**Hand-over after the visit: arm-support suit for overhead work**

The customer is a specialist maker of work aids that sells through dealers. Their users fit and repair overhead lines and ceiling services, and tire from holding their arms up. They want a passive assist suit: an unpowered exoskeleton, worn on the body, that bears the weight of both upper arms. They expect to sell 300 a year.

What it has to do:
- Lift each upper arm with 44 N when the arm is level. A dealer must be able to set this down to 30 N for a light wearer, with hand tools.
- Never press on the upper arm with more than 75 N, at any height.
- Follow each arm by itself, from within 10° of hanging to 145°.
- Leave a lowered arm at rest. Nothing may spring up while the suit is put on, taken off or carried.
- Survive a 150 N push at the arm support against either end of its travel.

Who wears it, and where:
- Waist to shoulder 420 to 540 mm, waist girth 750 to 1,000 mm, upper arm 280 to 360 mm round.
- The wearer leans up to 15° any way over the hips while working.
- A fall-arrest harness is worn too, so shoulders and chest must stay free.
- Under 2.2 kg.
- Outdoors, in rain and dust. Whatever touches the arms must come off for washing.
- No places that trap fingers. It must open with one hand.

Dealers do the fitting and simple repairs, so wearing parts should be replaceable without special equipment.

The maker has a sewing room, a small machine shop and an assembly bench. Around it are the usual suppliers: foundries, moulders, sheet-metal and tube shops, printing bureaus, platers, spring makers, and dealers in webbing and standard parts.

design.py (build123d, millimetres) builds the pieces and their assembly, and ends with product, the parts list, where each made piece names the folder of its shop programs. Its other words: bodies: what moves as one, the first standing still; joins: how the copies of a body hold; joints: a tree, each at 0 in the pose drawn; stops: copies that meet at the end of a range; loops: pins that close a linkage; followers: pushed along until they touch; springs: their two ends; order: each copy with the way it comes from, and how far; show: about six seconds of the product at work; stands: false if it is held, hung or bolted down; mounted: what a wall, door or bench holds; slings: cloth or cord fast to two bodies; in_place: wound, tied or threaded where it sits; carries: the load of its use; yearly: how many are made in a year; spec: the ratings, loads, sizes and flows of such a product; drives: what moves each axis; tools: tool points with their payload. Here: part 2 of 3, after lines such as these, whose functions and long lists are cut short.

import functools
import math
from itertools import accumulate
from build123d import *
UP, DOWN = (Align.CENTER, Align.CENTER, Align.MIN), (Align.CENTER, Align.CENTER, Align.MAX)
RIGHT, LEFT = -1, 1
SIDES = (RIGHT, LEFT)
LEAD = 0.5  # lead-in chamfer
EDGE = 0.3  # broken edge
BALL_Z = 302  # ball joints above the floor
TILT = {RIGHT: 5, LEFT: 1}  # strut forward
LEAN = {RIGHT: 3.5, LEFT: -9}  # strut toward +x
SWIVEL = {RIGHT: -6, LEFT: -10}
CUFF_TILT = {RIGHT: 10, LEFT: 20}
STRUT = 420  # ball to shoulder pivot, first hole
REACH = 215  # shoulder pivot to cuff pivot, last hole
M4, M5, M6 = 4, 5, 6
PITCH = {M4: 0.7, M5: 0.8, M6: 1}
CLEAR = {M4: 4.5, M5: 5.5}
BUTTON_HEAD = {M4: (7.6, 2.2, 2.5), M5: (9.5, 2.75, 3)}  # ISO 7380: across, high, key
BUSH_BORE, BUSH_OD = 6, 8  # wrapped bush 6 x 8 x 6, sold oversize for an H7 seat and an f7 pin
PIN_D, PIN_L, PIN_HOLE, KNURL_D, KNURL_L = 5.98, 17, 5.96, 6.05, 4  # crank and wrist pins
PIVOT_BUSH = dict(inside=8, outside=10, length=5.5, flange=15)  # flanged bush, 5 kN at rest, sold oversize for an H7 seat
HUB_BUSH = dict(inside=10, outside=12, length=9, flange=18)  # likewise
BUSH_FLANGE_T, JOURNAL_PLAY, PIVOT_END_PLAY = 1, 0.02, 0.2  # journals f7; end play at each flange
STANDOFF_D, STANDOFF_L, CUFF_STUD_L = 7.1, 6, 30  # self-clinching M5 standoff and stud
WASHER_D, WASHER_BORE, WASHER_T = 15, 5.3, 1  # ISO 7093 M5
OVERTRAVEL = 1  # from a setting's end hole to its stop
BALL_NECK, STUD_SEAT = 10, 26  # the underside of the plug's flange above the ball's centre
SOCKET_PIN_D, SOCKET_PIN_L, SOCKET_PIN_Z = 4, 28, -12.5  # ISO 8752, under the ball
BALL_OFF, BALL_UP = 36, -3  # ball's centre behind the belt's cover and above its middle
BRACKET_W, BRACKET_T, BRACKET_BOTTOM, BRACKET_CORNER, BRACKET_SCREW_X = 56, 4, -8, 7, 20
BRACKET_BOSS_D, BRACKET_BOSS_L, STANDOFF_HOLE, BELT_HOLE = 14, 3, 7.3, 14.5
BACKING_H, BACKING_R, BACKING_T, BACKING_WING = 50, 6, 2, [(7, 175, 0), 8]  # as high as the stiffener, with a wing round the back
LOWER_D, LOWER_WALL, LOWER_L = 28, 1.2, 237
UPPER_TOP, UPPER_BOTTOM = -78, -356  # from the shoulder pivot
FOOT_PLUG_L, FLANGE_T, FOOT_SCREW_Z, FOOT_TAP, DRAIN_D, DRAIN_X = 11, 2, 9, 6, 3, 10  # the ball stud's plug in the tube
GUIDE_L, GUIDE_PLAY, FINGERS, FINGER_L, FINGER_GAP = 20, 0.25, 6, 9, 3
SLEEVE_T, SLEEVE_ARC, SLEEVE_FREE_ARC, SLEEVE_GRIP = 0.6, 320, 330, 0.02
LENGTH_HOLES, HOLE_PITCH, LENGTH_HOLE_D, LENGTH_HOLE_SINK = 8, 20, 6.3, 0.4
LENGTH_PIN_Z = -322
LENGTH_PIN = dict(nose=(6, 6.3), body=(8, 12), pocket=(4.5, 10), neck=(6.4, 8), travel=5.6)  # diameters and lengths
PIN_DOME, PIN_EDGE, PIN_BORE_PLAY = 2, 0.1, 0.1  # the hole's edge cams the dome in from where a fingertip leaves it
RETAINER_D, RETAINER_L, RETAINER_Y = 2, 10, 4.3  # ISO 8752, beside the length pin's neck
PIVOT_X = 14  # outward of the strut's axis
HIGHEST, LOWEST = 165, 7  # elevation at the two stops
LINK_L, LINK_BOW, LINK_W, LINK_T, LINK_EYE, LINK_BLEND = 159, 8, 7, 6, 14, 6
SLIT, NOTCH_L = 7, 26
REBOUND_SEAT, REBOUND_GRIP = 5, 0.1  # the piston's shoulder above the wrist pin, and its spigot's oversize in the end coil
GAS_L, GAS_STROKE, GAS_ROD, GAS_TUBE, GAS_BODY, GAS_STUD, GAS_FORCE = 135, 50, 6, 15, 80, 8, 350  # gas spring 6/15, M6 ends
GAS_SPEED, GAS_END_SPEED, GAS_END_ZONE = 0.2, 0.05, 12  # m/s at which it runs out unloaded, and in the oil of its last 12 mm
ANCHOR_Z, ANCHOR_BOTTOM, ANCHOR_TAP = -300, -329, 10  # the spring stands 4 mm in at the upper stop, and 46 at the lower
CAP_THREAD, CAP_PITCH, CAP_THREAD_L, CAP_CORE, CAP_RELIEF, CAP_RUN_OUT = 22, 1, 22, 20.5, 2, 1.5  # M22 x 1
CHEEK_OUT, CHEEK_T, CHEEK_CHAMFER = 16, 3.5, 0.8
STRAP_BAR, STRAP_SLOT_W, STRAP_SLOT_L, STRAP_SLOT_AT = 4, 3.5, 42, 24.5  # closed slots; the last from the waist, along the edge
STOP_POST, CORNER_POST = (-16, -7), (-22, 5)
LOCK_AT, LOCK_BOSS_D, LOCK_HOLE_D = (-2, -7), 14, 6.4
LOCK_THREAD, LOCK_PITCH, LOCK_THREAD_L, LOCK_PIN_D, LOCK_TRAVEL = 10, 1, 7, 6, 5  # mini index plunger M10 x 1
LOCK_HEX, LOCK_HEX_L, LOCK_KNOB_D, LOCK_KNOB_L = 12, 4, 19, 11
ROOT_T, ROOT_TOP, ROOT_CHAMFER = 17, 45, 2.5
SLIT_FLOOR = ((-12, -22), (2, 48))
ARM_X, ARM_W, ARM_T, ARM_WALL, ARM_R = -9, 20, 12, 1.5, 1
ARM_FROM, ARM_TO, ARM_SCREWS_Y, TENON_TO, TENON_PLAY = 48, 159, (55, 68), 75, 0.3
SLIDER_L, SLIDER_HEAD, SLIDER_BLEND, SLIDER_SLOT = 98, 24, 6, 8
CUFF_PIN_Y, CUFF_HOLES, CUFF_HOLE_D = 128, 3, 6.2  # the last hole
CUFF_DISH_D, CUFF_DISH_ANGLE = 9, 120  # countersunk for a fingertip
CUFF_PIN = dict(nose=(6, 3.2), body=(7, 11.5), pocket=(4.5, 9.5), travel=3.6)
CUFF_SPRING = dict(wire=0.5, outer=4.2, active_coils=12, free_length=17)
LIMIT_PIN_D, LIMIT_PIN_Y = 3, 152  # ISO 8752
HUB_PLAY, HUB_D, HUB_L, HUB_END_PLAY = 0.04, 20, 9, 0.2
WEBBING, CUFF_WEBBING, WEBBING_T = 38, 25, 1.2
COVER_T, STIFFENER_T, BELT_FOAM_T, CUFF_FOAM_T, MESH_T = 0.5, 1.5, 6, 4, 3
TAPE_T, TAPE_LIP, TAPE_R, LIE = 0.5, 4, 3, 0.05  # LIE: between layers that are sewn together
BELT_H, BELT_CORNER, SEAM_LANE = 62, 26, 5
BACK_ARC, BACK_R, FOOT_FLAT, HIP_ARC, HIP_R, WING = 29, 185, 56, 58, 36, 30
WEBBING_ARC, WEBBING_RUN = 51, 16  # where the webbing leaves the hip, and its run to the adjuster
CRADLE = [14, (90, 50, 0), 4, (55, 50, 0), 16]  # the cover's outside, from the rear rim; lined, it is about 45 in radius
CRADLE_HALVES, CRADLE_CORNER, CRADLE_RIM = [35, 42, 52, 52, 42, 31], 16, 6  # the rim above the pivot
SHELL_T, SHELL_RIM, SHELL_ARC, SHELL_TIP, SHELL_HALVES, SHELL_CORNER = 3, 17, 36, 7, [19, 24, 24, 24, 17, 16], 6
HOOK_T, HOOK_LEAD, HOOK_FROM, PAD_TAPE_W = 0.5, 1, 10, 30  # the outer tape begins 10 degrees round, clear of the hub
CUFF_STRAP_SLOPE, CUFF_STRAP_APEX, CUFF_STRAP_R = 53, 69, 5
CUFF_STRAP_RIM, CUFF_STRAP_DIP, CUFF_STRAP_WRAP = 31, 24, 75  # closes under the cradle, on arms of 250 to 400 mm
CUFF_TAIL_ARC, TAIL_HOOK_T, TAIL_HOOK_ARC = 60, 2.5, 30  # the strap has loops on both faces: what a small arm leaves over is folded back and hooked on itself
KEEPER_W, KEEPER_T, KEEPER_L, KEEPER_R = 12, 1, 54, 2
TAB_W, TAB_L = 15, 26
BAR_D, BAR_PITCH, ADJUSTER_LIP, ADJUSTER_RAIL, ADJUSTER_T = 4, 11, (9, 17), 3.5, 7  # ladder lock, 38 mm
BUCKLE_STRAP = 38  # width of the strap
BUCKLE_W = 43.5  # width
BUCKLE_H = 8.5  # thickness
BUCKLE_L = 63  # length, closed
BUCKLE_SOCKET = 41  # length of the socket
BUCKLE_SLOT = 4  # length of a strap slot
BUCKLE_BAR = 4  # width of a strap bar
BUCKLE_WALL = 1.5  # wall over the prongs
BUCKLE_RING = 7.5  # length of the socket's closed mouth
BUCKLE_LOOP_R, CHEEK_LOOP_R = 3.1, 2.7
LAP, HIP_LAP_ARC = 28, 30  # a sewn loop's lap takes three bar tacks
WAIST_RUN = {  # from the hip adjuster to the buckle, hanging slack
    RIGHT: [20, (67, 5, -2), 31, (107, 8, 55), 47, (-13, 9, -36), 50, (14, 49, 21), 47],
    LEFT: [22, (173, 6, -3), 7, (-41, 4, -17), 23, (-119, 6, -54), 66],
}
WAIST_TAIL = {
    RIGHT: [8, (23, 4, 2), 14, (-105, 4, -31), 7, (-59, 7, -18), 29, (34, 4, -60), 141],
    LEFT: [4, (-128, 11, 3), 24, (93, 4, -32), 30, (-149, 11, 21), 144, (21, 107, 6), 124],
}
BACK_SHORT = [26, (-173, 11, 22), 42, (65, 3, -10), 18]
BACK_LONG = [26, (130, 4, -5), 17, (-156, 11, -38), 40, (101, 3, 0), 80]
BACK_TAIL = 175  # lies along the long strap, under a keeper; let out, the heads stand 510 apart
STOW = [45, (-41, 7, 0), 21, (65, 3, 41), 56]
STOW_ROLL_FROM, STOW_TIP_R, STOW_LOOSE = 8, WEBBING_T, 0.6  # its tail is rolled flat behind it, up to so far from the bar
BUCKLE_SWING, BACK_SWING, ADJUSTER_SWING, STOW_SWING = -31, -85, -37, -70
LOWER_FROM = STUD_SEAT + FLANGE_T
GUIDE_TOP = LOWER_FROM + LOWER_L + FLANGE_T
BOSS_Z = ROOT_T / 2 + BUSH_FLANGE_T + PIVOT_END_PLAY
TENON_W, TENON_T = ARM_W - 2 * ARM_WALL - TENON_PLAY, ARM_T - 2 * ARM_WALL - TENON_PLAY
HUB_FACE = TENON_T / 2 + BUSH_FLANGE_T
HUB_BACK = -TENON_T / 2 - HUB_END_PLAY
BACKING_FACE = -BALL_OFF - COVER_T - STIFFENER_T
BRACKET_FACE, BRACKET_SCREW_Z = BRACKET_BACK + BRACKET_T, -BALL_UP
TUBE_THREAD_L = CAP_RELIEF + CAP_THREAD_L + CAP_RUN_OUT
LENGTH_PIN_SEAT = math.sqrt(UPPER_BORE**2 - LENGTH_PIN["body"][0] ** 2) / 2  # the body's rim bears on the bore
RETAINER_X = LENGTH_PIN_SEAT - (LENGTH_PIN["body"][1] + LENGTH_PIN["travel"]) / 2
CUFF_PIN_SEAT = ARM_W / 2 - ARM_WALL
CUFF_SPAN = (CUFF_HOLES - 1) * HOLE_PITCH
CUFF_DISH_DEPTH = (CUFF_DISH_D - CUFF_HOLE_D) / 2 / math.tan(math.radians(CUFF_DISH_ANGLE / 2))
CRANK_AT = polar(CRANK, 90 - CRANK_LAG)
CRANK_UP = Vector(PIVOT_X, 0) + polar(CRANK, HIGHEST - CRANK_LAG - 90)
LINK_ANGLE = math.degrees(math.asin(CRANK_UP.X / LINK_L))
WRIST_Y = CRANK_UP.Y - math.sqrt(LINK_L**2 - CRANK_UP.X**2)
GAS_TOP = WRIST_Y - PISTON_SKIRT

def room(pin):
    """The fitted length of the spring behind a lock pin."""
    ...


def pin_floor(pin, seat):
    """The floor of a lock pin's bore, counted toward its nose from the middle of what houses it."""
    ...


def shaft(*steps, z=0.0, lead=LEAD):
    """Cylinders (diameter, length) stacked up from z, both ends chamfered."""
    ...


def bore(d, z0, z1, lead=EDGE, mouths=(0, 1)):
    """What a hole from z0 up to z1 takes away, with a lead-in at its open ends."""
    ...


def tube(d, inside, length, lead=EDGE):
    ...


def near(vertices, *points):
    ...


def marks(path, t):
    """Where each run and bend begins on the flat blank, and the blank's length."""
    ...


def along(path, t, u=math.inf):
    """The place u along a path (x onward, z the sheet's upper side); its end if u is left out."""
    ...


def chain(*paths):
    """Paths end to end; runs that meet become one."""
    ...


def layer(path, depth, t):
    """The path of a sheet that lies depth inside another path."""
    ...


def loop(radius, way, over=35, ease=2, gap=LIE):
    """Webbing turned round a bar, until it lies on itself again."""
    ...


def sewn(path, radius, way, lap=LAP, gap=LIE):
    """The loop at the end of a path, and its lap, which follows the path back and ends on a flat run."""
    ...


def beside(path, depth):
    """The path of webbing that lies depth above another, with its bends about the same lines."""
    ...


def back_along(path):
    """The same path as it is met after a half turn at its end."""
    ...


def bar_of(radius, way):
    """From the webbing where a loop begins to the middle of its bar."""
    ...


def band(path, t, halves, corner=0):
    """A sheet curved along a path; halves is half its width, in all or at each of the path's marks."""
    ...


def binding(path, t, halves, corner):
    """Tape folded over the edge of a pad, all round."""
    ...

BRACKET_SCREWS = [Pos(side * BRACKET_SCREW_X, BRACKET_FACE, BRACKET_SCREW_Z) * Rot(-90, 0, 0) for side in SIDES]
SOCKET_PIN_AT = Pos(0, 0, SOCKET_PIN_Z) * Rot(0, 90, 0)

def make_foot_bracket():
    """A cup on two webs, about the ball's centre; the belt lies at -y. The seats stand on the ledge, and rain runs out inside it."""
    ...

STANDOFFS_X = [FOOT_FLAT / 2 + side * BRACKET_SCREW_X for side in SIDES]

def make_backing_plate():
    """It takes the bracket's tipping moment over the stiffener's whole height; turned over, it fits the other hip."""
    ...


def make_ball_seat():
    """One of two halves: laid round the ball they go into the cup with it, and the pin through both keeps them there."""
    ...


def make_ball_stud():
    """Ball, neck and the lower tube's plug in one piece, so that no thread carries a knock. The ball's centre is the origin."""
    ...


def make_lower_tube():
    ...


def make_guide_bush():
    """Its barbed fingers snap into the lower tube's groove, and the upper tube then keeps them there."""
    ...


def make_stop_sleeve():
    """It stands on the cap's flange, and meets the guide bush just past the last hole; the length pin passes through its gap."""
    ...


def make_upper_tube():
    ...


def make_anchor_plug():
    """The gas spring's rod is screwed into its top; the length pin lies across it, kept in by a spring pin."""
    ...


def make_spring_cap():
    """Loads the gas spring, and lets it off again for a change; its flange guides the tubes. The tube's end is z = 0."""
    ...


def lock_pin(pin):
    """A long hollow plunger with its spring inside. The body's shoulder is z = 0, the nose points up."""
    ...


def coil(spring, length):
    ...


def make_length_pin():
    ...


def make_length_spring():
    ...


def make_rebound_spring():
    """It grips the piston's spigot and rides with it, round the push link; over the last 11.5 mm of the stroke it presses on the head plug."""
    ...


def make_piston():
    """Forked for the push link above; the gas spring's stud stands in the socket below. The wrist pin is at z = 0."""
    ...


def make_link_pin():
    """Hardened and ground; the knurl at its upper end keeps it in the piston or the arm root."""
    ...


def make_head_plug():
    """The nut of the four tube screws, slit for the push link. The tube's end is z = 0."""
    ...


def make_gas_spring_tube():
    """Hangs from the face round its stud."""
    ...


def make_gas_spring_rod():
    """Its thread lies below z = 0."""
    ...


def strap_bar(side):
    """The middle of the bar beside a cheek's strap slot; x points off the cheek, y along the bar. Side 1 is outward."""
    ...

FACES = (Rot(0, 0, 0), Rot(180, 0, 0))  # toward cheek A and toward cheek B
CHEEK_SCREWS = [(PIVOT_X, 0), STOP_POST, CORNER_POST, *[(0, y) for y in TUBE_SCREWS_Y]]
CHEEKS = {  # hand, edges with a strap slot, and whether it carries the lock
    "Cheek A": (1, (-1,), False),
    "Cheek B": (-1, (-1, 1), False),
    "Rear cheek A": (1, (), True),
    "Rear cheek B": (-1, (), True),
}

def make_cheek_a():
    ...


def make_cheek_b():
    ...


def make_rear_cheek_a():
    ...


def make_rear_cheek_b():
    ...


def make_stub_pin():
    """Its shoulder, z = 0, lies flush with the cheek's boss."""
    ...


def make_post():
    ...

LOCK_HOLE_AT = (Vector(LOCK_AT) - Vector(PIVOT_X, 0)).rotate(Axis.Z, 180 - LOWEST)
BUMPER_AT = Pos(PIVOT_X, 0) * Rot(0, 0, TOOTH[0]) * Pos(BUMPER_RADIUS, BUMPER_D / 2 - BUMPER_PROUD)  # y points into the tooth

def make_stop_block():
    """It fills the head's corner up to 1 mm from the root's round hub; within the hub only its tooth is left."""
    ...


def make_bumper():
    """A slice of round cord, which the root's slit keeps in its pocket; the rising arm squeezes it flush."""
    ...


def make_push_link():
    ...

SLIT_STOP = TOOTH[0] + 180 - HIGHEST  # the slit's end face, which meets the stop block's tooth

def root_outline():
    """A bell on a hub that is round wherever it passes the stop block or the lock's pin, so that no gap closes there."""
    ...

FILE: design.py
def make_arm_root():
    (x0, y0), (x1, y1) = SLIT_FLOOR
    with BuildPart() as part:
        extrude(root_outline(), ROOT_T / 2, both=True)
        for side in SIDES:  # the tenon
            with Locations((0, ARM_FROM, side * (TENON_T + ROOT_T) / 2)):
                Box(100, 100, ROOT_T, align=(Align.CENTER, Align.MIN, Align.CENTER), mode=Mode.SUBTRACT)
        rims = [edge for face in part.faces().filter_by(Axis.Z) if abs(face.center().Z) > TENON_T / 2 + EDGE for edge in face.edges()]
        chamfer([edge for edge in rims if edge.center().Y < ARM_FROM - EDGE], ROOT_CHAMFER)  # no square edge passes the cheeks
        with BuildSketch():
            Polygon((x0, y0), (50, y0), (50, y1), (x1, y1), align=None)
            Rectangle(100, 50, rotation=SLIT_STOP, align=(Align.CENTER, Align.MIN))
        extrude(amount=SLIT / 2, both=True, mode=Mode.SUBTRACT)
        add(bore(PIVOT_BUSH["outside"], -ROOT_T / 2, ROOT_T / 2, LEAD), mode=Mode.SUBTRACT)
        for at, d in ((CRANK_AT, PIN_HOLE), (LOCK_HOLE_AT, LOCK_HOLE_D)):
            with Locations(at):
                add(bore(d, -ROOT_T / 2, ROOT_T / 2), mode=Mode.SUBTRACT)
        with Locations(*[(ARM_X, y) for y in ARM_SCREWS_Y]):
            Cylinder(M4 / 2, ROOT_T, mode=Mode.SUBTRACT)
    return part.part


ARM_HOLES_Y = [CUFF_PIN_Y - k * HOLE_PITCH for k in range(CUFF_HOLES)]


def make_arm_link():
    with BuildPart() as part:
        with BuildSketch(Plane.XZ.offset(-ARM_FROM)):
            RectangleRounded(ARM_W, ARM_T, ARM_R)
            Rectangle(ARM_W - 2 * ARM_WALL, ARM_T - 2 * ARM_WALL, mode=Mode.SUBTRACT)
        extrude(amount=ARM_FROM - ARM_TO)
        for y, d in [(LIMIT_PIN_Y, LIMIT_PIN_D), *[(y, CLEAR[M4]) for y in ARM_SCREWS_Y]]:
            with Locations((0, y)):
                Cylinder(d / 2, ARM_T, mode=Mode.SUBTRACT)
        with Locations(*[Pos(0, y) * Rot(0, -90, 0) for y in ARM_HOLES_Y]):
            Cylinder(CUFF_HOLE_D / 2, ARM_W / 2, align=UP, mode=Mode.SUBTRACT)
            with Locations((0, 0, ARM_W / 2)):
                Cone(CUFF_HOLE_D / 2, CUFF_DISH_D / 2, CUFF_DISH_DEPTH, align=DOWN, mode=Mode.SUBTRACT)
    return part.part


def slider_outline():
    with BuildSketch() as sketch:
        Rectangle(TENON_W, SLIDER_L, align=(Align.CENTER, Align.MAX))
        chamfer(sketch.vertices().group_by(Axis.Y)[0], 1)
        Circle(SLIDER_HEAD / 2)
        fillet(near(sketch.vertices(), *[(side * TENON_W / 2, -SLIDER_HEAD / 3) for side in SIDES]), SLIDER_BLEND)
    return sketch.sketch


SLIDER_SLOT_Y, SLIDER_SLOT_L = LIMIT_PIN_Y - REACH + CUFF_SPAN / 2, CUFF_SPAN + 2 * OVERTRAVEL + LIMIT_PIN_D


def slider_slot():
    with BuildSketch() as sketch:
        with Locations((0, SLIDER_SLOT_Y)):
            SlotOverall(SLIDER_SLOT_L, SLIDER_SLOT, rotation=90)
    return sketch.sketch


def make_cuff_slider():
    floor = pin_floor(CUFF_PIN, CUFF_PIN_SEAT)
    with BuildPart() as part:
        extrude(slider_outline(), TENON_T / 2, both=True)
        extrude(slider_slot(), TENON_T, both=True, mode=Mode.SUBTRACT)
        add(bore(HUB_BUSH["outside"], -TENON_T / 2, TENON_T / 2, LEAD), mode=Mode.SUBTRACT)
        with Locations(Pos(0, CUFF_PIN_Y - REACH) * Rot(0, -90, 0)):
            add(bore(CUFF_PIN["body"][0] + PIN_BORE_PLAY, floor, TENON_W / 2, mouths=(1,)), mode=Mode.SUBTRACT)
    return part.part


def make_cuff_pin():
    return lock_pin(CUFF_PIN)


def make_cuff_spring():
    return coil(CUFF_SPRING, room(CUFF_PIN))


def make_cuff_hub():
    with BuildPart() as part:
        add(shaft((HUB_BUSH["inside"] - HUB_PLAY, HUB_FACE - HUB_BACK), (HUB_D, HUB_L), z=HUB_BACK))
        add(bore(CLEAR[M5], HUB_BACK, HUB_FACE + HUB_L), mode=Mode.SUBTRACT)
    return part.part


# ================================================================ cuff: layers from the outside in, as (depth, thickness)
CUFF_LAYERS = {"cover": (0, COVER_T), "foam": (COVER_T, CUFF_FOAM_T), "lining": (COVER_T + CUFF_FOAM_T, MESH_T)}
CUFF_PAD_T = sum(CUFF_LAYERS["lining"])
SHELL_DEPTH = -HOOK_T - SHELL_T
SHELL_CURVE = [*CRADLE[1:3], (SHELL_ARC, *CRADLE[3][1:]), SHELL_TIP]
SHELL = layer([CRADLE[0] - CRADLE_RIM + SHELL_RIM, *SHELL_CURVE], SHELL_DEPTH, SHELL_T)
HOOK = layer([HOOK_LEAD, (CRADLE[1][0] - HOOK_FROM, *CRADLE[1][1:]), *SHELL_CURVE[1:]], SHELL_DEPTH - HOOK_T, HOOK_T)
PAD_TAPE = layer([HOOK_LEAD, *SHELL_CURVE[:3], HOOK_LEAD], -HOOK_T, HOOK_T)


def cuff_band(name):
    return layer(CRADLE, *CUFF_LAYERS[name]), CUFF_LAYERS[name][1], CRADLE_HALVES, CRADLE_CORNER


def shell_slot():
    """The cuff strap is looped round the bar above it."""
    with BuildSketch() as sketch:
        with Locations((STRAP_BAR + STRAP_SLOT_W / 2, 0)):
            SlotOverall(CUFF_WEBBING + STRAP_SLOT_W, STRAP_SLOT_W, rotation=90)
    return sketch.sketch


def make_cuff_shell():
    with BuildPart() as part:
        add(band(SHELL, SHELL_T, SHELL_HALVES, SHELL_CORNER))
        extrude(shell_slot(), SHELL_T, both=True, mode=Mode.SUBTRACT)
        with Locations((SHELL_RIM, 0)):
            Cylinder(M5 / 2, SHELL_T, mode=Mode.SUBTRACT)
    return part.part


def make_cuff_cover():
    return band(*cuff_band("cover"))


def make_cuff_foam():
    return band(*cuff_band("foam"))


def make_cuff_lining():
    return band(*cuff_band("lining"))


def make_cuff_binding():
    return binding(layer(CRADLE, 0, CUFF_PAD_T), CUFF_PAD_T, CRADLE_HALVES, CRADLE_CORNER)


SHELL_BAR = Pos(CRADLE_RIM - SHELL_RIM + STRAP_BAR / 2, 0, SHELL_DEPTH + SHELL_T / 2)
CUFF_STRAP_START = SHELL_BAR * Rot(0, 0, 180) * Rot(0, -CUFF_STRAP_SLOPE, 0) * bar_of(CHEEK_LOOP_R, -1)
WRAP_DEPTH = SHELL_DEPTH - HOOK_T - LIE - WEBBING_T
TAIL_DEPTH = WRAP_DEPTH - TAIL_HOOK_T - 2 * LIE - WEBBING_T
TAIL_HOOK = layer([HOOK_LEAD, (TAIL_HOOK_ARC, *CRADLE[1][1:]), HOOK_LEAD], WRAP_DEPTH - LIE - TAIL_HOOK_T, TAIL_HOOK_T)


def cuff_strap_path():
    """From its loop round the shell's bar, over the arm, down the front wall and round the hook tape; then the tail, folded back."""
    turns = CUFF_STRAP_APEX, 270 - SHELL_ARC - CUFF_STRAP_DIP - CUFF_STRAP_SLOPE - CUFF_STRAP_APEX, CUFF_STRAP_DIP
    apex, ease, dip = [(a, CUFF_STRAP_R, 0) for a in turns]
    path = lambda up, down: [up, apex, down, ease, CUFF_STRAP_RIM, dip, SHELL_TIP]
    goal = (along([CRADLE[0], *SHELL_CURVE[:3]], 0) * Pos(0, 0, WRAP_DEPTH + WEBBING_T / 2)).position
    end = lambda up, down: (CUFF_STRAP_START * along(path(up, down), WEBBING_T)).position
    miss, a, b = goal - end(1, 1), end(2, 1) - end(1, 1), end(1, 2) - end(1, 1)
    wrap = layer([SHELL_CURVE[2], CRADLE[2], (CUFF_STRAP_WRAP, *CRADLE[1][1:])], WRAP_DEPTH, WEBBING_T)
    fold = [2 * WEBBING_T, (-180, TAIL_HOOK_T / 2 + LIE, 0), 2 * WEBBING_T]
    tail = layer([(-CUFF_TAIL_ARC, *CRADLE[1][1:]), 2 * HOOK_LEAD], TAIL_DEPTH, WEBBING_T)
    return path(1 + miss.cross(b).Y / a.cross(b).Y, 1 + a.cross(miss).Y / a.cross(b).Y) + wrap + fold + tail


HOOKED = HOOK_T + 2 * LIE  # between a strap and its lap, where hook tape closes the loop
CUFF_LOOP = sewn([LAP], CHEEK_LOOP_R, 1, gap=HOOKED)[::-1]
LOOP_HOOK_L, ON_LAP = CUFF_LOOP[0] - 2 * HOOK_LEAD, Pos(HOOK_LEAD, 0, (WEBBING_T + HOOK_T) / 2 + LIE)  # from the lap's free end
CUFF_STRAP = chain(CUFF_LOOP, cuff_strap_path())
CUFF_STRAP_AT = CUFF_STRAP_START * along(CUFF_LOOP, WEBBING_T).inverse()
TAIL_HOOK_FROM = CRADLE[1][0] - CUFF_STRAP_WRAP + CUFF_TAIL_ARC - TAIL_HOOK_ARC


def tape_start(angle, depth):
    """Where a tape begins, so far round the cradle's first bend."""
    return along([CRADLE[0], (angle, *CRADLE[1][1:])], 0) * Pos(-HOOK_LEAD, 0, depth)


def make_cuff_strap():
    return band(CUFF_STRAP, WEBBING_T, CUFF_WEBBING / 2)


def make_hook_tape():
    return band(HOOK, HOOK_T, CUFF_WEBBING / 2)


def make_tail_hook():
    return band(TAIL_HOOK, TAIL_HOOK_T, CUFF_WEBBING / 2)


def make_loop_hook():
    """Sewn on a strap's lap, it grips the strap's looped face and closes the loop: a cuff strap comes off for washing, and the long back strap parts in a fall."""
    return band([LOOP_HOOK_L], HOOK_T, CUFF_WEBBING / 2)


def make_pad_tape():
    """Hook tape in the shell: the pad's cover is loop-faced, and peels off it for washing."""
    return band(PAD_TAPE, HOOK_T, PAD_TAPE_W / 2)


# ================================================================ belt
BELT_HALF = [(BACK_ARC, BACK_R, 0), FOOT_FLAT, (HIP_ARC, HIP_R, 0), WING]
BELT_LAYERS = {
    "cover": (0, COVER_T),
    "stiffener": (COVER_T, STIFFENER_T),
    "foam": (COVER_T + STIFFENER_T, BELT_FOAM_T),
    "lining": (COVER_T + STIFFENER_T + BELT_FOAM_T, MESH_T),
}
BELT_T = sum(BELT_LAYERS["lining"])


def both_ways(half):
    """A whole path from the half that starts in the middle of the back."""
    return [*half[:0:-1], (2 * half[0][0], *half[0][1:]), *half[1:]]


def belt_band(name):
    depth, t = BELT_LAYERS[name]
    inset = SEAM_LANE * (name == "stiffener")
    return layer(both_ways([*BELT_HALF[:3], WING - inset]), depth, t), t, BELT_H / 2 - inset, BELT_CORNER - inset


def foot_marks(path, t):
    """The middles of the two flats that carry the foot brackets, on the flat blank."""
    stops = marks(path, t)
    return [stops[len(path) // 2] - FOOT_FLAT / 2, stops[len(path) // 2 + 1] + FOOT_FLAT / 2]


def foot_holes():
    with BuildSketch() as sketch:
        with GridLocations(2 * BRACKET_SCREW_X, 0, 2, 1):
            Circle(BELT_HOLE / 2)
    return sketch.sketch


def belt_sheet(path, t, half, corner):
    with BuildPart() as part:
        add(band(path, t, half, corner))
        for u in foot_marks(path, t):
            extrude(along(path, t, u) * foot_holes(), t, both=True, mode=Mode.SUBTRACT)
    return part.part


def make_belt_cover():
    return belt_sheet(*belt_band("cover"))


def make_belt_stiffener():
    return belt_sheet(*belt_band("stiffener"))


def make_belt_foam():
    """It runs on over the backing plates, which press 2 mm into it."""
    return band(*belt_band("foam"))


def make_belt_lining():
    return band(*belt_band("lining"))


BELT_MIDDLE = layer(both_ways(BELT_HALF), 0, BELT_T)


def make_belt_binding():
    return binding(BELT_MIDDLE, BELT_T, BELT_H / 2, BELT_CORNER)


def make_belt_tab():
    """Marks the middle of the back."""
    return band([TAB_L], TAPE_T, TAB_W / 2)


ADJUSTER_LOOP_R = BAR_D / 2 + LIE
WEBBING_HALF = layer([*BELT_HALF[:2], (WEBBING_ARC, HIP_R, 0), WEBBING_RUN], -WEBBING_T, WEBBING_T)
BELT_WEBBING = both_ways(WEBBING_HALF + sewn([1, (HIP_LAP_ARC, HIP_R, 0), WEBBING_RUN], ADJUSTER_LOOP_R, -1))


def make_belt_webbing():
    return belt_sheet(BELT_WEBBING, WEBBING_T, WEBBING / 2, 0)


def threaded(tail):
    """From the free end of a strap to where it leaves an adjuster again, after its turn round the middle bar."""
    return chain(loop(ADJUSTER_LOOP_R, -1), [ADJUSTER_LIP[1] - 5], tail)[::-1]


def cheek_loop(path):
    """The sewn end round a cheek's bar, from which a path sets out."""
    return sewn(path[::-1], CHEEK_LOOP_R, 1)[::-1]


WAIST_STRAP = {side: chain(threaded(WAIST_TAIL[side]), WAIST_RUN[side], sewn(WAIST_RUN[side], BUCKLE_LOOP_R, 1)) for side in SIDES}
BACK_STRAP_SHORT = chain(cheek_loop(BACK_SHORT), BACK_SHORT, sewn(BACK_SHORT, ADJUSTER_LOOP_R, -1))
BACK_LET_OUT = sewn(BACK_LONG[::-1], ADJUSTER_LOOP_R, -1, BACK_TAIL)[::-1]
BACK_STRAP_LONG = chain(BACK_LET_OUT, BACK_LONG, sewn(BACK_LONG, CHEEK_LOOP_R, 1, gap=HOOKED))
STOW_FOLD_R = STOW_TIP_R + (WEBBING_T + STOW_LOOSE) / 2
STOW_BACK = beside(back_along([STOW[0] - STOW_ROLL_FROM, *STOW[1:]]), 2 * STOW_FOLD_R + WEBBING_T)
STOW_TUCKED = beside(back_along([STOW_BACK[0] - STOW_ROLL_FROM, *STOW_BACK[1:]]), 2 * STOW_TIP_R + WEBBING_T)
STOW_STRAP = chain(cheek_loop(STOW), STOW, [(-180, STOW_FOLD_R, 0)], STOW_BACK, [(-180, STOW_TIP_R, 0)], STOW_TUCKED)
KEEPER = [KEEPER_L / 2, (180, KEEPER_R, 0), KEEPER_L, (180, KEEPER_R, 0), KEEPER_L / 2 - 0.5]


def make_right_waist_strap():
    return band(WAIST_STRAP[RIGHT], WEBBING_T, WEBBING / 2)


def make_left_waist_strap():
    return band(WAIST_STRAP[LEFT], WEBBING_T, WEBBING / 2)


def make_short_back_strap():
    return band(BACK_STRAP_SHORT, WEBBING_T, WEBBING / 2)


def make_long_back_strap():
    return band(BACK_STRAP_LONG, WEBBING_T, WEBBING / 2)


def make_stow_strap():
    """Hook-and-loop tape: unrolled, its 390 mm go round both heads with their arms locked down, and hold them together for carrying."""
    return band(STOW_STRAP, WEBBING_T, WEBBING / 2)


def make_keeper():
    """An elastic loop on a strap's end: it holds the tail, and can't pass through the adjuster."""
    return band(KEEPER, KEEPER_T, KEEPER_W / 2)


# ================================================================ bought parts
def make_adjuster():
    """The fixed bar lies on the y axis; the middle bar and the lip follow along x."""
    lip0, lip1 = (BAR_PITCH + x for x in ADJUSTER_LIP)
    under = ADJUSTER_LOOP_R - WEBBING_T - 2 * LIE
    with BuildPart() as part:
        for side in SIDES:
            with BuildSketch(Plane.XZ.offset(side * (WEBBING + 1) / 2)):
                with Locations(((lip1 - BAR_D) / 2, -1)):
                    SlotOverall(lip1 + BAR_D + 2, ADJUSTER_T)
            extrude(amount=side * ADJUSTER_RAIL)
        fillet(part.faces().filter_by(Axis.Y).edges(), 1)
        with BuildSketch(Plane.XZ):
            with Locations((0, 0), (BAR_PITCH, 0)):
                Circle(BAR_D / 2)
            with Locations(((lip0 + lip1) / 2, under - BAR_D / 2)):
                SlotOverall(lip1 - lip0, BAR_D)
        extrude(amount=WEBBING / 2 + 2, both=True)
    return part.part


def make_buckle_socket():
    deep = BUCKLE_SOCKET - 1.6 * BUCKLE_BAR - BUCKLE_SLOT  # the pocket for the prongs
    with BuildPart() as socket:
        with BuildSketch():
            with Locations((-BUCKLE_SOCKET / 2, 0)):
                RectangleRounded(BUCKLE_SOCKET, BUCKLE_W, 0.1 * BUCKLE_W)
            for side in (-1, 1):  # bays where fingers reach the prongs
                with Locations((-BUCKLE_RING - 0.45 * (deep - BUCKLE_RING), side * BUCKLE_W * 0.62)):
                    Ellipse(0.42 * (deep - BUCKLE_RING), 0.27 * BUCKLE_W, mode=Mode.SUBTRACT)
        extrude(amount=BUCKLE_H)
        with BuildSketch(Plane.XZ):  # side view: thinner towards the strap
            Polygon((0, 0), (0, BUCKLE_H), (-deep * 0.7, BUCKLE_H), (-BUCKLE_SOCKET, 0.72 * BUCKLE_H), (-BUCKLE_SOCKET, 0.28 * BUCKLE_H), (-deep * 0.7, 0), align=None)
        extrude(amount=BUCKLE_W, both=True, mode=Mode.INTERSECT)
        fillet(socket.faces().sort_by(Axis.Z)[-1].edges() + socket.faces().sort_by(Axis.Z)[0].edges(), 0.06 * BUCKLE_H)
        with Locations((-deep / 2, 0, BUCKLE_H / 2)):
            Box(deep, 0.84 * BUCKLE_W, BUCKLE_H - 2 * BUCKLE_WALL, mode=Mode.SUBTRACT)
        with Locations((-BUCKLE_RING - 0.43 * (deep - BUCKLE_RING), 0, BUCKLE_H / 2)):  # the windows at the sides
            Box(0.86 * (deep - BUCKLE_RING), BUCKLE_W + 1, BUCKLE_H - 2 * BUCKLE_WALL, mode=Mode.SUBTRACT)
        with Locations((-BUCKLE_SOCKET + BUCKLE_BAR + BUCKLE_SLOT / 2, 0)):
            Box(BUCKLE_SLOT, BUCKLE_STRAP + 1, 3 * BUCKLE_H, mode=Mode.SUBTRACT)
    return socket.part


def make_buckle_plug():
    tip, base = BUCKLE_SOCKET - 1.6 * BUCKLE_BAR - BUCKLE_SLOT - 1, BUCKLE_L - BUCKLE_SOCKET
    arm, thick = 0.42 * BUCKLE_W - 0.2, 0.09 * BUCKLE_W
    with BuildPart() as plug:
        with BuildSketch(Plane.XY.offset(BUCKLE_WALL + 0.2)):
            for side in (-1, 1):  # prongs, each with a shoulder behind the socket's mouth
                with BuildLine():
                    Polyline((1, side * (arm - thick)), (1, side * arm), (-BUCKLE_RING - 0.2, side * arm), (-BUCKLE_RING - 0.2, side * BUCKLE_W / 2))
                    Spline((-BUCKLE_RING - 0.2, side * BUCKLE_W / 2), (-0.5 * (BUCKLE_RING + tip), side * 0.47 * BUCKLE_W), (-tip, side * 0.24 * BUCKLE_W))
                    Polyline((-tip, side * 0.24 * BUCKLE_W), (-tip, side * 0.17 * BUCKLE_W), (-0.5 * (BUCKLE_RING + tip), side * (arm - thick)), (1, side * (arm - thick)))
                make_face()
            with Locations((1 - tip * 0.42, 0)):
                Rectangle(tip * 0.84, 0.12 * BUCKLE_W)  # the guide between them
        extrude(amount=BUCKLE_H - 2 * BUCKLE_WALL - 0.4)
        with BuildSketch(Plane.XZ):  # side view of the half that stays outside
            Polygon((0.1, 0), (0.1, BUCKLE_H), (0.2 * base, BUCKLE_H), (base, 0.7 * BUCKLE_H), (base, 0.3 * BUCKLE_H), (0.2 * base, 0), align=None)
        extrude(amount=BUCKLE_W / 2, both=True)
        fillet(plug.edges().group_by(Axis.X)[-1].filter_by(Axis.Z), 0.1 * BUCKLE_W)
        with Locations(*[(base - BUCKLE_BAR - BUCKLE_SLOT / 2 - k * (BUCKLE_BAR + BUCKLE_SLOT), 0) for k in (0, 1)]):
            Box(BUCKLE_SLOT, BUCKLE_STRAP + 1, 3 * BUCKLE_H, mode=Mode.SUBTRACT)
    return plug.part


def button_screw(d, length):
    across, high, key = BUTTON_HEAD[d]
    with BuildPart() as part:
        with BuildSketch(Plane.XZ):
            with BuildLine():
                Polyline((0.3 * across, high), (0, high), (0, -length), (0.38 * d, -length), (d / 2, 0.12 * d - length), (d / 2, 0), (across / 2, 0), (across / 2, 0.15 * high))
                RadiusArc((across / 2, 0.15 * high), (0.3 * across, high), -0.55 * across)
            make_face()
        revolve(axis=Axis.Z)
        with BuildSketch(Plane.XY.offset(high)):
            RegularPolygon(key / 2, 6, major_radius=False)
        extrude(amount=-0.65 * high, mode=Mode.SUBTRACT)
    return part.part


def make_lock_nut():
    with BuildPart() as part:
        with BuildSketch():
            RegularPolygon(4, 6, major_radius=False)
        extrude(amount=4.7)
        with Locations((0, 0, 4.7)):
            Cone(3.75, 3.2, 1.5, align=UP)
        Cylinder(M5 / 2, 6.2, align=UP, mode=Mode.SUBTRACT)
    return part.part


def make_standoff():
    """Its head lies flush in the sheet, at z = 0."""
    with BuildPart() as part:
        Cylinder(STANDOFF_D / 2, STANDOFF_L, align=UP)
        Cylinder(M5 / 2, STANDOFF_L, align=UP, mode=Mode.SUBTRACT)
    return part.part


def make_cuff_stud():
    """Its head lies flush in the sheet, at z = 0."""
    with BuildPart() as part:
        Cylinder(M5 / 2, CUFF_STUD_L, align=UP)
        chamfer(part.edges().sort_by(Axis.Z)[-1], 0.12 * M5)
    return part.part


def make_cuff_washer():
    return tube(WASHER_D, WASHER_BORE, WASHER_T, 0.1)


def spring_pin(d, length):
    with BuildPart() as part:
        add(shaft((d, length), z=-length / 2, lead=0.1 * d))
        Cylinder(0.3 * d, length, mode=Mode.SUBTRACT)
        Box(d, 0.12 * d, length, align=(Align.MIN, Align.CENTER, Align.CENTER), mode=Mode.SUBTRACT)
    return part.part


def make_limit_pin():
    return spring_pin(LIMIT_PIN_D, ARM_T)


def make_socket_pin():
    return spring_pin(SOCKET_PIN_D, SOCKET_PIN_L)


def make_retaining_pin():
    return spring_pin(RETAINER_D, RETAINER_L)


def make_link_bush():
    return tube(BUSH_OD, BUSH_BORE, LINK_T, 0.2)


def flanged_bush(inside, outside, length, flange):
    """The flange stands on z = 0."""
    with BuildPart() as part:
        add(shaft((outside, length - BUSH_FLANGE_T), (flange, BUSH_FLANGE_T), z=BUSH_FLANGE_T - length, lead=0.2))
        add(bore(inside, BUSH_FLANGE_T - length, BUSH_FLANGE_T), mode=Mode.SUBTRACT)
    return part.part


def make_hub_bush():
    return flanged_bush(**HUB_BUSH)


def make_pivot_bush():
    return flanged_bush(**PIVOT_BUSH)


def make_lock_body():
    """Its hexagon seats on z = 0."""
    with BuildPart() as part:
        add(shaft((LOCK_THREAD, LOCK_THREAD_L + 1), z=-LOCK_THREAD_L))
        with BuildSketch():
            RegularPolygon(LOCK_HEX / 2, 6, major_radius=False)
        extrude(amount=LOCK_HEX_L)
        Cylinder(LOCK_PIN_D / 2 + 0.03, 4 * LOCK_THREAD_L, mode=Mode.SUBTRACT)
    return part.part


def make_lock_plunger():
    """Drawn back into its rest position."""
    neck = LOCK_HEX_L + LOCK_TRAVEL + EDGE
    with BuildPart() as part:
        add(shaft((LOCK_PIN_D, LOCK_THREAD_L + neck + 1), z=-LOCK_THREAD_L))
        with BuildSketch(Plane.XZ) as knob:
            Polygon((0, neck), (LOCK_HEX / 2, neck), (LOCK_KNOB_D / 2, neck + LOCK_KNOB_L / 2), (LOCK_KNOB_D / 2, neck + LOCK_KNOB_L), (0, neck + LOCK_KNOB_L), align=None)
            fillet(knob.vertices().group_by(Axis.X)[-1], LOCK_KNOB_L / 4)
        revolve(axis=Axis.Z)
    return part.part


# ================================================================ places
BACK = Pos(0, 0, BALL_Z - BALL_UP) * Rot(90, 0, 0)  # the middle of the belt's cover; z toward the wearer
ABOUT = Rot(0, 0, 180)
FLIP = Rot(180, 0, 0)
INWARD = Rot(0, -90, 0)


def on_belt(path, depth, t):
    return BACK * Pos(0, 0, depth + t / 2) * along(path, t, marks(path, t)[-1] / 2).inverse()


def belt_layer(name):
    return on_belt(belt_band(name)[0], *BELT_LAYERS[name])


def foot(side):
    """The ball's centre; y points away from the belt."""
    x, y, _ = (BACK * along([BELT_HALF[0], FOOT_FLAT / 2], 0) * Pos(0, 0, -BALL_OFF)).position
    return Pos(side * x, y, BALL_Z) * Rot(0, 0, -side * BACK_ARC)


def backing(side):
    """z points to the wearer, x round the back."""
    return foot(side) * Pos(0, BACKING_FACE - BACKING_T / 2, BRACKET_SCREW_Z) * Rot(90, 0, 90 + 90 * side) * Pos(-FOOT_FLAT / 2, 0)


def lower(side):
    return Pos(foot(side).position) * Rot(TILT[side], LEAN[side], SWIVEL[side] + 90 - 90 * side)


def upper(side, z=0):
    return lower(side) * Pos(0, 0, STRUT + z)


def head(side):
    """z points to the front on the left side, and to the back on the right."""
    return upper(side) * Rot(90, 0, 0)


def front(side):
    return Rot(0, 90 - 90 * side, 0)


def arm(side):
    return head(side) * Pos(PIVOT_X, 0) * Rot(0, 0, HIGHEST - 180)


def lock(side):
    return head(side) * Pos(LOCK_AT) * front(-side) * Pos(0, 0, CHEEK_OUT)


def link(side):
    return head(side) * Pos(CRANK_UP) * Rot(0, 0, -LINK_ANGLE) * Pos(0, 0, -LINK_T / 2)


def slider(side):
    return arm(side) * Pos(ARM_X, REACH)


def cuff(side):
    return slider(side) * Rot(0, 0, CUFF_TILT[side]) * front(side)


def cradle(side, depth=0, t=0):
    return cuff(side) * Pos(0, CRADLE_RIM, HUB_FACE + HUB_L - SHELL_DEPTH + depth + t / 2) * Rot(0, 0, -90)


def length_pin(side):
    return upper(side, LENGTH_PIN_Z) * INWARD * Pos(0, 0, LENGTH_PIN_SEAT)


def cuff_pin(side):
    return arm(side) * Pos(ARM_X, CUFF_PIN_Y) * INWARD * Pos(0, 0, CUFF_PIN_SEAT)

def behind(pin):
    return Pos(0, 0, pin_floor(pin, 0))


def hip_adjuster(side):
    return BACK * Rot(0, 0, 90 - 90 * side) * Pos(0, 0, -WEBBING_T / 2) * along(WEBBING_HALF, WEBBING_T) * bar_of(ADJUSTER_LOOP_R, -1)


def leaving(adjuster):
    return adjuster * Pos(BAR_PITCH, 0) * bar_of(ADJUSTER_LOOP_R, 1)


def waist_strap(side):
    return leaving(hip_adjuster(side)) * along(threaded(WAIST_TAIL[side]), WEBBING_T).inverse()


def buckle():
    bar = leaving(hip_adjuster(LEFT)) * along(WAIST_RUN[LEFT], WEBBING_T) * bar_of(BUCKLE_LOOP_R, 1)
    return bar * Rot(0, BUCKLE_SWING, 0) * ABOUT * Pos(BUCKLE_SOCKET + BUCKLE_BAR / 2 - BUCKLE_L, 0, -BUCKLE_H / 2)


def keeper(side):
    return waist_strap(side) * Pos(KEEPER_W / 2 + 1, (WEBBING - KEEPER_L) / 2, (WEBBING_T + KEEPER_T) / 2) * Rot(0, 0, 90)


def from_cheek(side, edge, swing):
    """Where a strap leaves the bar on the inner (-1) or outer (1) edge of a front cheek."""
    bar = head(side) * strap_bar(edge) * Pos(0, 0, side * (CHEEK_OUT - CHEEK_T / 2)) * Rot(90 - 90 * side, 0, 0)
    return bar * Rot(0, swing, 0) * bar_of(CHEEK_LOOP_R, -1)


def looped(place, path):
    return place * along(cheek_loop(path), WEBBING_T).inverse()


def back_adjuster():
    return from_cheek(LEFT, -1, BACK_SWING) * along(BACK_SHORT, WEBBING_T) * bar_of(ADJUSTER_LOOP_R, -1) * Rot(0, ADJUSTER_SWING, 0)


LONG_STRAP_AT = leaving(back_adjuster()) * along(BACK_LET_OUT, WEBBING_T).inverse()
BACK_KEEPER_AT = LONG_STRAP_AT * FLIP * Pos(KEEPER_W / 2 + 1, (KEEPER_L - WEBBING) / 2 - 1, -(WEBBING_T + KEEPER_T) / 2) * Rot(0, 0, 90)
LOOP_HOOKS_AT = [*[cradle(side) * CUFF_STRAP_AT * ON_LAP for side in SIDES], LONG_STRAP_AT * along(BACK_STRAP_LONG, WEBBING_T) * ABOUT * ON_LAP]
ACROSS = Rot(90, 0, 0)

if __name__ == "__main__":
    screw, short_screw, bracket_screw = (button_screw(*size) for size in ((M4, 12), (M4, 6), (M5, 8)))
    adjuster, keeper_loop, loop_hook = make_adjuster(), make_keeper(), make_loop_hook()

    def pair(place, piece):
        """Odd copies are the right side's, even ones the left's."""
        return [place(side) * piece for side in SIDES]

    def pairs(place, spots, piece):
        return [place(side) * spot * piece for spot in spots for side in SIDES]

    assembly = Compound(
        children=[
            belt_layer("cover") * make_belt_cover(),  # Belt cover-1
            belt_layer("stiffener") * make_belt_stiffener(),  # Belt stiffener-1
            belt_layer("foam") * make_belt_foam(),  # Belt foam-1
            belt_layer("lining") * make_belt_lining(),  # Belt lining-1
            on_belt(BELT_MIDDLE, 0, BELT_T) * make_belt_binding(),  # Belt binding-1
            BACK * Pos(0, TAPE_LIP - BELT_H / 2, -LIE - 1.5 * TAPE_T) * Rot(0, 0, -90) * make_belt_tab(),  # Belt tab-1
            on_belt(BELT_WEBBING, -WEBBING_T, WEBBING_T) * make_belt_webbing(),  # Belt webbing-1
            *[place * adjuster for place in (hip_adjuster(RIGHT), hip_adjuster(LEFT), back_adjuster())],  # Adjuster
            waist_strap(RIGHT) * make_right_waist_strap(),  # Right waist strap-1
            waist_strap(LEFT) * make_left_waist_strap(),  # Left waist strap-1
            *[place * keeper_loop for place in (keeper(RIGHT), keeper(LEFT), BACK_KEEPER_AT)],  # Keeper
            buckle() * make_buckle_socket(),  # Buckle socket-1
            buckle() * make_buckle_plug(),  # Buckle plug-1
            *pair(backing, make_backing_plate()),  # Backing plate
            *pairs(backing, [Pos(x, 0, BACKING_T / 2) * FLIP for x in STANDOFFS_X], make_standoff()),  # Standoff
            *pair(foot, make_foot_bracket()),  # Foot bracket
            *pairs(foot, BRACKET_SCREWS, bracket_screw),  # Bracket screw
            *pairs(foot, [Rot(0, 0, 0), ABOUT], make_ball_seat()),  # Ball seat
            *pairs(foot, [SOCKET_PIN_AT], make_socket_pin()),  # Socket pin
            *pair(lower, make_ball_stud()),  # Ball stud
            *pairs(lower, [Pos(0, 0, STUD_SEAT + FOOT_SCREW_Z) * ACROSS * face * Pos(0, 0, LOWER_D / 2) for face in FACES], short_screw),  # Foot screw
            *pairs(lower, [Pos(0, 0, LOWER_FROM)], make_lower_tube()),  # Lower tube
            *pairs(lower, [Pos(0, 0, GUIDE_TOP - FLANGE_T - GUIDE_L)], make_guide_bush()),  # Guide bush
            *pairs(upper, [Pos(0, 0, UPPER_BOTTOM)], make_upper_tube()),  # Upper tube
            *pairs(upper, [Pos(0, 0, UPPER_BOTTOM) * Rot(0, 0, -SLEEVE_ARC / 2)], make_stop_sleeve()),  # Stop sleeve
            *pairs(upper, [Pos(0, 0, ANCHOR_BOTTOM)], make_anchor_plug()),  # Anchor plug
            *pairs(upper, [Pos(-RETAINER_X, RETAINER_Y, ANCHOR_BOTTOM + RETAINER_L / 2) * Rot(0, 0, 90)], make_retaining_pin()),  # Retaining pin
            *pairs(upper, [Pos(0, 0, UPPER_BOTTOM)], make_spring_cap()),  # Spring cap
            *pair(length_pin, make_length_pin()),  # Length pin
            *pairs(length_pin, [behind(LENGTH_PIN)], make_length_spring()),  # Length spring
            *pairs(upper, [Pos(0, 0, ANCHOR_Z)], make_gas_spring_rod()),  # Gas spring rod
            *pairs(upper, [Pos(0, 0, GAS_TOP)], make_gas_spring_tube()),  # Gas spring tube
            *pairs(upper, [Pos(0, 0, WRIST_Y)], make_piston()),  # Piston
            *pairs(upper, [Pos(0, 0, WRIST_Y + REBOUND_SEAT)], make_rebound_spring()),  # Rebound spring
            *pairs(head, [Pos(CRANK_UP), Pos(0, WRIST_Y)], make_link_pin()),  # Link pin
            *pair(link, make_push_link()),  # Push link
            *pairs(link, [Pos(0, 0), Pos(0, -LINK_L)], make_link_bush()),  # Link bush
            *pairs(upper, [Pos(0, 0, UPPER_TOP)], make_head_plug()),  # Head plug
            head(LEFT) * make_cheek_a(),  # Cheek A-1
            head(RIGHT) * make_cheek_b(),  # Cheek B-1
            head(RIGHT) * make_rear_cheek_a(),  # Rear cheek A-1
            head(LEFT) * make_rear_cheek_b(),  # Rear cheek B-1
            *pair(lock, make_lock_body()),  # Lock body
            *pair(lock, make_lock_plunger()),  # Lock plunger
            *pairs(head, [Pos(STOP_POST), Pos(CORNER_POST)], make_post()),  # Post
            *pair(head, make_stop_block()),  # Stop block
            *pairs(head, [BUMPER_AT], make_bumper()),  # Bumper
            *pairs(head, [Pos(spot) * face * Pos(0, 0, CHEEK_OUT) for face in FACES for spot in CHEEK_SCREWS], screw),  # Head screw
            *pairs(head, [Pos(PIVOT_X, 0) * face * Pos(0, 0, BOSS_Z) for face in FACES], make_stub_pin()),  # Stub pin
            *pairs(arm, [face * Pos(0, 0, ROOT_T / 2) for face in FACES], make_pivot_bush()),  # Pivot bush
            *pair(arm, make_arm_root()),  # Arm root
            *pairs(arm, [Pos(ARM_X, 0)], make_arm_link()),  # Arm link
            *pairs(lambda side: arm(side) * Pos(ARM_X, 0) * front(side), [Pos(0, y, ARM_T / 2) for y in ARM_SCREWS_Y], screw),  # Arm screw
            *pairs(arm, [Pos(ARM_X, LIMIT_PIN_Y)], make_limit_pin()),  # Limit pin
            *pair(slider, make_cuff_slider()),  # Cuff slider
            *pair(cuff_pin, make_cuff_pin()),  # Cuff pin
            *pairs(cuff_pin, [behind(CUFF_PIN)], make_cuff_spring()),  # Cuff spring
            *pairs(cuff, [Pos(0, 0, TENON_T / 2)], make_hub_bush()),  # Hub bush
            *pair(cuff, make_cuff_hub()),  # Cuff hub
            *pairs(cuff, [Pos(0, 0, HUB_FACE + HUB_L + SHELL_T) * FLIP], make_cuff_stud()),  # Cuff stud
            *pairs(cuff, [Pos(0, 0, HUB_BACK) * FLIP], make_cuff_washer()),  # Cuff washer
            *pairs(cuff, [Pos(0, 0, HUB_BACK - WASHER_T) * FLIP], make_lock_nut()),  # Lock nut
            *pairs(cradle, [Pos(CRADLE_RIM - SHELL_RIM, 0, SHELL_DEPTH + SHELL_T / 2)], make_cuff_shell()),  # Cuff shell
            *pair(lambda side: cradle(side, *CUFF_LAYERS["cover"]), make_cuff_cover()),  # Cuff cover
            *pair(lambda side: cradle(side, *CUFF_LAYERS["foam"]), make_cuff_foam()),  # Cuff foam
            *pair(lambda side: cradle(side, *CUFF_LAYERS["lining"]), make_cuff_lining()),  # Cuff lining
            *pair(lambda side: cradle(side, 0, CUFF_PAD_T), make_cuff_binding()),  # Cuff binding
            *pairs(cradle, [Pos(CRADLE[0] - HOOK_LEAD, 0, -HOOK_T / 2)], make_pad_tape()),  # Pad tape
            *pairs(cradle, [tape_start(HOOK_FROM, SHELL_DEPTH - HOOK_T / 2)], make_hook_tape()),  # Hook tape
            *pairs(cradle, [CUFF_STRAP_AT], make_cuff_strap()),  # Cuff strap
            *pairs(cradle, [tape_start(TAIL_HOOK_FROM, WRAP_DEPTH - LIE - TAIL_HOOK_T / 2)], make_tail_hook()),  # Tail hook
            *[place * loop_hook for place in LOOP_HOOKS_AT],  # Loop hook
            looped(from_cheek(LEFT, -1, BACK_SWING), BACK_SHORT) * make_short_back_strap(),  # Short back strap-1
            LONG_STRAP_AT * make_long_back_strap(),  # Long back strap-1
            looped(from_cheek(RIGHT, 1, STOW_SWING), STOW) * make_stow_strap(),  # Stow strap-1
        ]
    )

# ================================================================ product
PALE, BLACK = "#c9c5c0 anodised", "#1c1c1e anodised"
CLOTH, BLUE, BLACK_PLASTIC, STAINLESS = "black fabric", "#1f2b66 fabric", "black plastic", "stainless steel"
MADE = {
    ("aluminium 6061-T6", PALE): [*CHEEKS, "Upper tube", "Head plug", "Anchor plug", "Spring cap", "Backing plate"],
    ("aluminium 6061-T6", BLACK): ["Lower tube", "Foot bracket", "Cuff shell"],
    ("aluminium 6063-T6", PALE): ["Arm link"],
    ("aluminium 7075-T6", PALE): ["Arm root", "Post"],
    ("aluminium 7075-T6", BLACK): ["Ball stud", "Stop block", "Push link", "Cuff slider", "Cuff hub"],
    ("stainless steel 303", STAINLESS): ["Stub pin", "Length pin", "Cuff pin"],
    ("stainless steel 420", STAINLESS): ["Link pin"],
    ("stainless steel 304", STAINLESS): ["Length spring", "Cuff spring"],
    ("spring steel", "zinc steel"): ["Rebound spring"],
    ("acetal (POM)", BLACK_PLASTIC): ["Ball seat", "Guide bush", "Stop sleeve", "Piston"],
    ("PP", BLACK_PLASTIC): ["Belt stiffener"],
    ("TPU", "black rubber"): ["Bumper"],  # polyurethane round cord, 80 Shore A
    ("foam", "black foam"): ["Belt foam", "Cuff foam"],
    ("fabric", BLUE): ["Belt lining", "Cuff lining"],
    ("fabric", CLOTH): ["Belt cover", "Belt tab", "Belt webbing", "Right waist strap", "Left waist strap", "Keeper", "Cuff cover", "Cuff strap", "Hook tape", "Tail hook", "Loop hook", "Pad tape", "Short back strap", "Long back strap", "Stow strap"],
}
GAS_SPRING = f"gas spring {GAS_ROD}/{GAS_TUBE} with M6 ends, stroke {GAS_STROKE}, length {GAS_L}, {GAS_FORCE} N, extension damped to {GAS_SPEED} m/s, oil end damping {GAS_END_SPEED} m/s over {GAS_END_ZONE} mm"
LOCK = f"mini index plunger M{LOCK_THREAD}x{LOCK_PITCH}, hardened pin {LOCK_PIN_D}, travel {LOCK_TRAVEL}, with rest position"
BUCKLE = "side-release buckle 38 mm, acetal, black"
BINDING = {"material": "fabric", "finish": CLOTH, "flexible": True}
LINED = {"material": "mild steel strip with sintered bronze and PTFE lining", "finish": "tin-plated steel"}
BOUGHT = {
    "Gas spring tube": {"bought": GAS_SPRING, "material": "mild steel S235", "finish": "black paint", "grams": 42},
    "Gas spring rod": {"bought": GAS_SPRING, "material": "steel C35", "finish": "chrome", "grams": 19, "threads": [{"male": True, "d": M6, "pitch": PITCH[M6], "from": [0, 0, 0], "to": [0, 0, -GAS_STUD]}]},
    "Lock body": {"bought": LOCK, "material": "zinc steel", "finish": "zinc steel", "grams": 6, "threads": [{"male": True, "d": LOCK_THREAD, "pitch": LOCK_PITCH, "from": [0, 0, 0], "to": [0, 0, -LOCK_THREAD_L]}]},
    "Lock plunger": {"bought": LOCK, "material": "steel pin, blackened, with a pa6 knob", "finish": BLACK_PLASTIC, "grams": 6},
    "Pivot bush": {"bought": "flanged composite bush 8 x 10 x 5.5, flange 15", **LINED, "grams": 1.9},
    "Link bush": {"bought": "wrapped composite bush 6 x 8 x 6", **LINED, "grams": 1},
    "Hub bush": {"bought": "flanged composite bush 10 x 12 x 9, flange 18", **LINED, "grams": 3.4},
    "Limit pin": {"bought": "slotted spring pin ISO 8752 3 x 12, heavy duty, 6.32 kN", "material": "spring steel", "finish": "oiled spring steel", "grams": 0.4, "flexible": True},
    "Retaining pin": {"bought": "slotted spring pin ISO 8752 2 x 10, heavy duty, 2.82 kN", "material": "spring steel", "finish": "oiled spring steel", "grams": 0.15, "flexible": True},
    "Socket pin": {"bought": "slotted spring pin ISO 8752 4 x 28, heavy duty, 11.24 kN", "material": "spring steel", "finish": "oiled spring steel", "grams": 1.7, "flexible": True},
    "Cuff washer": {"bought": "large or penny washer ISO7093 M5, 15 x 1, zinc steel", "material": "mild steel", "finish": "zinc steel", "grams": 1.2},
    "Buckle socket": {"bought": BUCKLE, "material": "pom", "finish": BLACK_PLASTIC, "grams": 6.4},
    "Buckle plug": {"bought": BUCKLE, "material": "pom", "finish": BLACK_PLASTIC, "grams": 5.6},
    "Adjuster": {"bought": "ladder-lock strap adjuster 38 mm, acetal, black", "material": "pom", "finish": BLACK_PLASTIC, "grams": 5},
    "Belt binding": {"bought": "binding tape 25 mm, polyester", **BINDING, "grams": 7},
    "Cuff binding": {"bought": "binding tape 20 mm, polyester", **BINDING, "grams": 3},
    "Head screw": {"bought": "ISO7380 M4x12", "finish": STAINLESS},
    "Arm screw": {"bought": "ISO7380 M4x12", "finish": STAINLESS},
    "Foot screw": {"bought": "ISO7380 M4x6", "finish": "blackened steel"},
    "Bracket screw": {"bought": "ISO7380 M5x8", "finish": "blackened steel"},
    "Cuff stud": {"bought": "STUD M5x30"},
    "Lock nut": {"bought": "ISO7040 M5"},
    "Standoff": {"bought": "STANDOFF M5x6"},
}
PIECES = {name: {"folder": name.lower().replace(" ", "_"), "material": material, "finish": finish} for (material, finish), names in MADE.items() for name in names} | BOUGHT
PIECES["Stop sleeve"]["flexible"] = True
PIECES["Spring cap"]["threads"] = [{"male": True, "d": CAP_THREAD, "pitch": CAP_PITCH, "from": [0, 0, CAP_RELIEF], "to": [0, 0, CAP_RELIEF + CAP_THREAD_L]}]
PIECES["Upper tube"]["threads"] = [{"male": False, "d": CAP_THREAD, "pitch": CAP_PITCH, "from": [0, 0, 0], "to": [0, 0, TUBE_THREAD_L]}]
for name in ("Rear cheek A", "Rear cheek B"):
    hand = CHEEKS[name][0]
    PIECES[name]["threads"] = [{"male": False, "d": LOCK_THREAD, "pitch": LOCK_PITCH, "from": [*LOCK_AT, hand * CHEEK_OUT], "to": [*LOCK_AT, hand * BOSS_Z]}]

HAND = {RIGHT: "right", LEFT: "left"}
CHEEK_COPIES = {RIGHT: ("Rear cheek A-1", "Cheek B-1"), LEFT: ("Cheek A-1", "Rear cheek B-1")}
SWING, SWIVEL_BACK, SWIVEL_FORWARD, HIP_SIDEWAYS, HIP_FORWARD = HIGHEST - LOWEST, 40, 130, 24, 22
SIDEWAYS, FORWARD = {RIGHT: "tilt", LEFT: "lean"}, {RIGHT: "lean", LEFT: "tilt"}  # the two swings of each ball joint
NEAREST = -CUFF_SPAN - OVERTRAVEL
ASSIST, HAND_FORCE = 44, 150  # N at the cuff: the lift with the arm level, and a push against a stop


def point(place, *at):
    return [round(v, 4) for v in (place * Pos(Vector(*at))).position]


def way(place, *toward):
    return [round(v, 6) for v in (place * Pos(*toward)).position - place.position]


def one(side, name, spot=0):
    return f"{name}-{2 * spot + 1 + SIDES.index(side)}"


def some(side, *names):
    """Copies on one side; a name with a count stands for that many."""
    counted = [name if isinstance(name, tuple) else (name, 1) for name in names]
    return [one(side, name, spot) for name, count in counted for spot in range(count)]


def bodies(side):
    straps = ["Short back strap-1", "Adjuster-3"] if side == LEFT else ["Long back strap-1", "Keeper-3", "Loop hook-3", "Stow strap-1"]
    parts = {
        "lower strut": some(side, "Ball stud", ("Foot screw", 2), "Lower tube", "Guide bush"),
        "upper strut": some(side, "Upper tube", "Stop sleeve", "Anchor plug", "Retaining pin", "Spring cap", "Length spring", "Gas spring rod", "Head plug", "Stop block", "Bumper", "Lock body")
        + some(side, ("Post", 2), ("Head screw", 2 * len(CHEEK_SCREWS)), ("Stub pin", 2))
        + [*CHEEK_COPIES[side], *straps],
        "length pin": some(side, "Length pin"),
        "lock pin": some(side, "Lock plunger"),
        "arm": some(side, "Arm root", ("Pivot bush", 2), "Link pin", "Arm link", ("Arm screw", 2), "Limit pin"),
        "push link": some(side, "Push link", ("Link bush", 2)),
        "piston": some(side, "Piston", "Rebound spring") + [one(side, "Link pin", 1)],
        "gas tube": some(side, "Gas spring tube"),
        "slider": some(side, "Cuff slider", "Cuff spring", "Hub bush"),
        "cuff pin": some(side, "Cuff pin"),
        "cuff": some(side, "Cuff hub", "Cuff stud", "Cuff washer", "Lock nut", "Cuff shell", "Cuff cover", "Cuff foam", "Cuff lining", "Cuff binding", "Pad tape", "Hook tape", "Cuff strap", "Tail hook", "Loop hook"),
    }
    return {f"{HAND[side]} {name}": copies for name, copies in parts.items()}
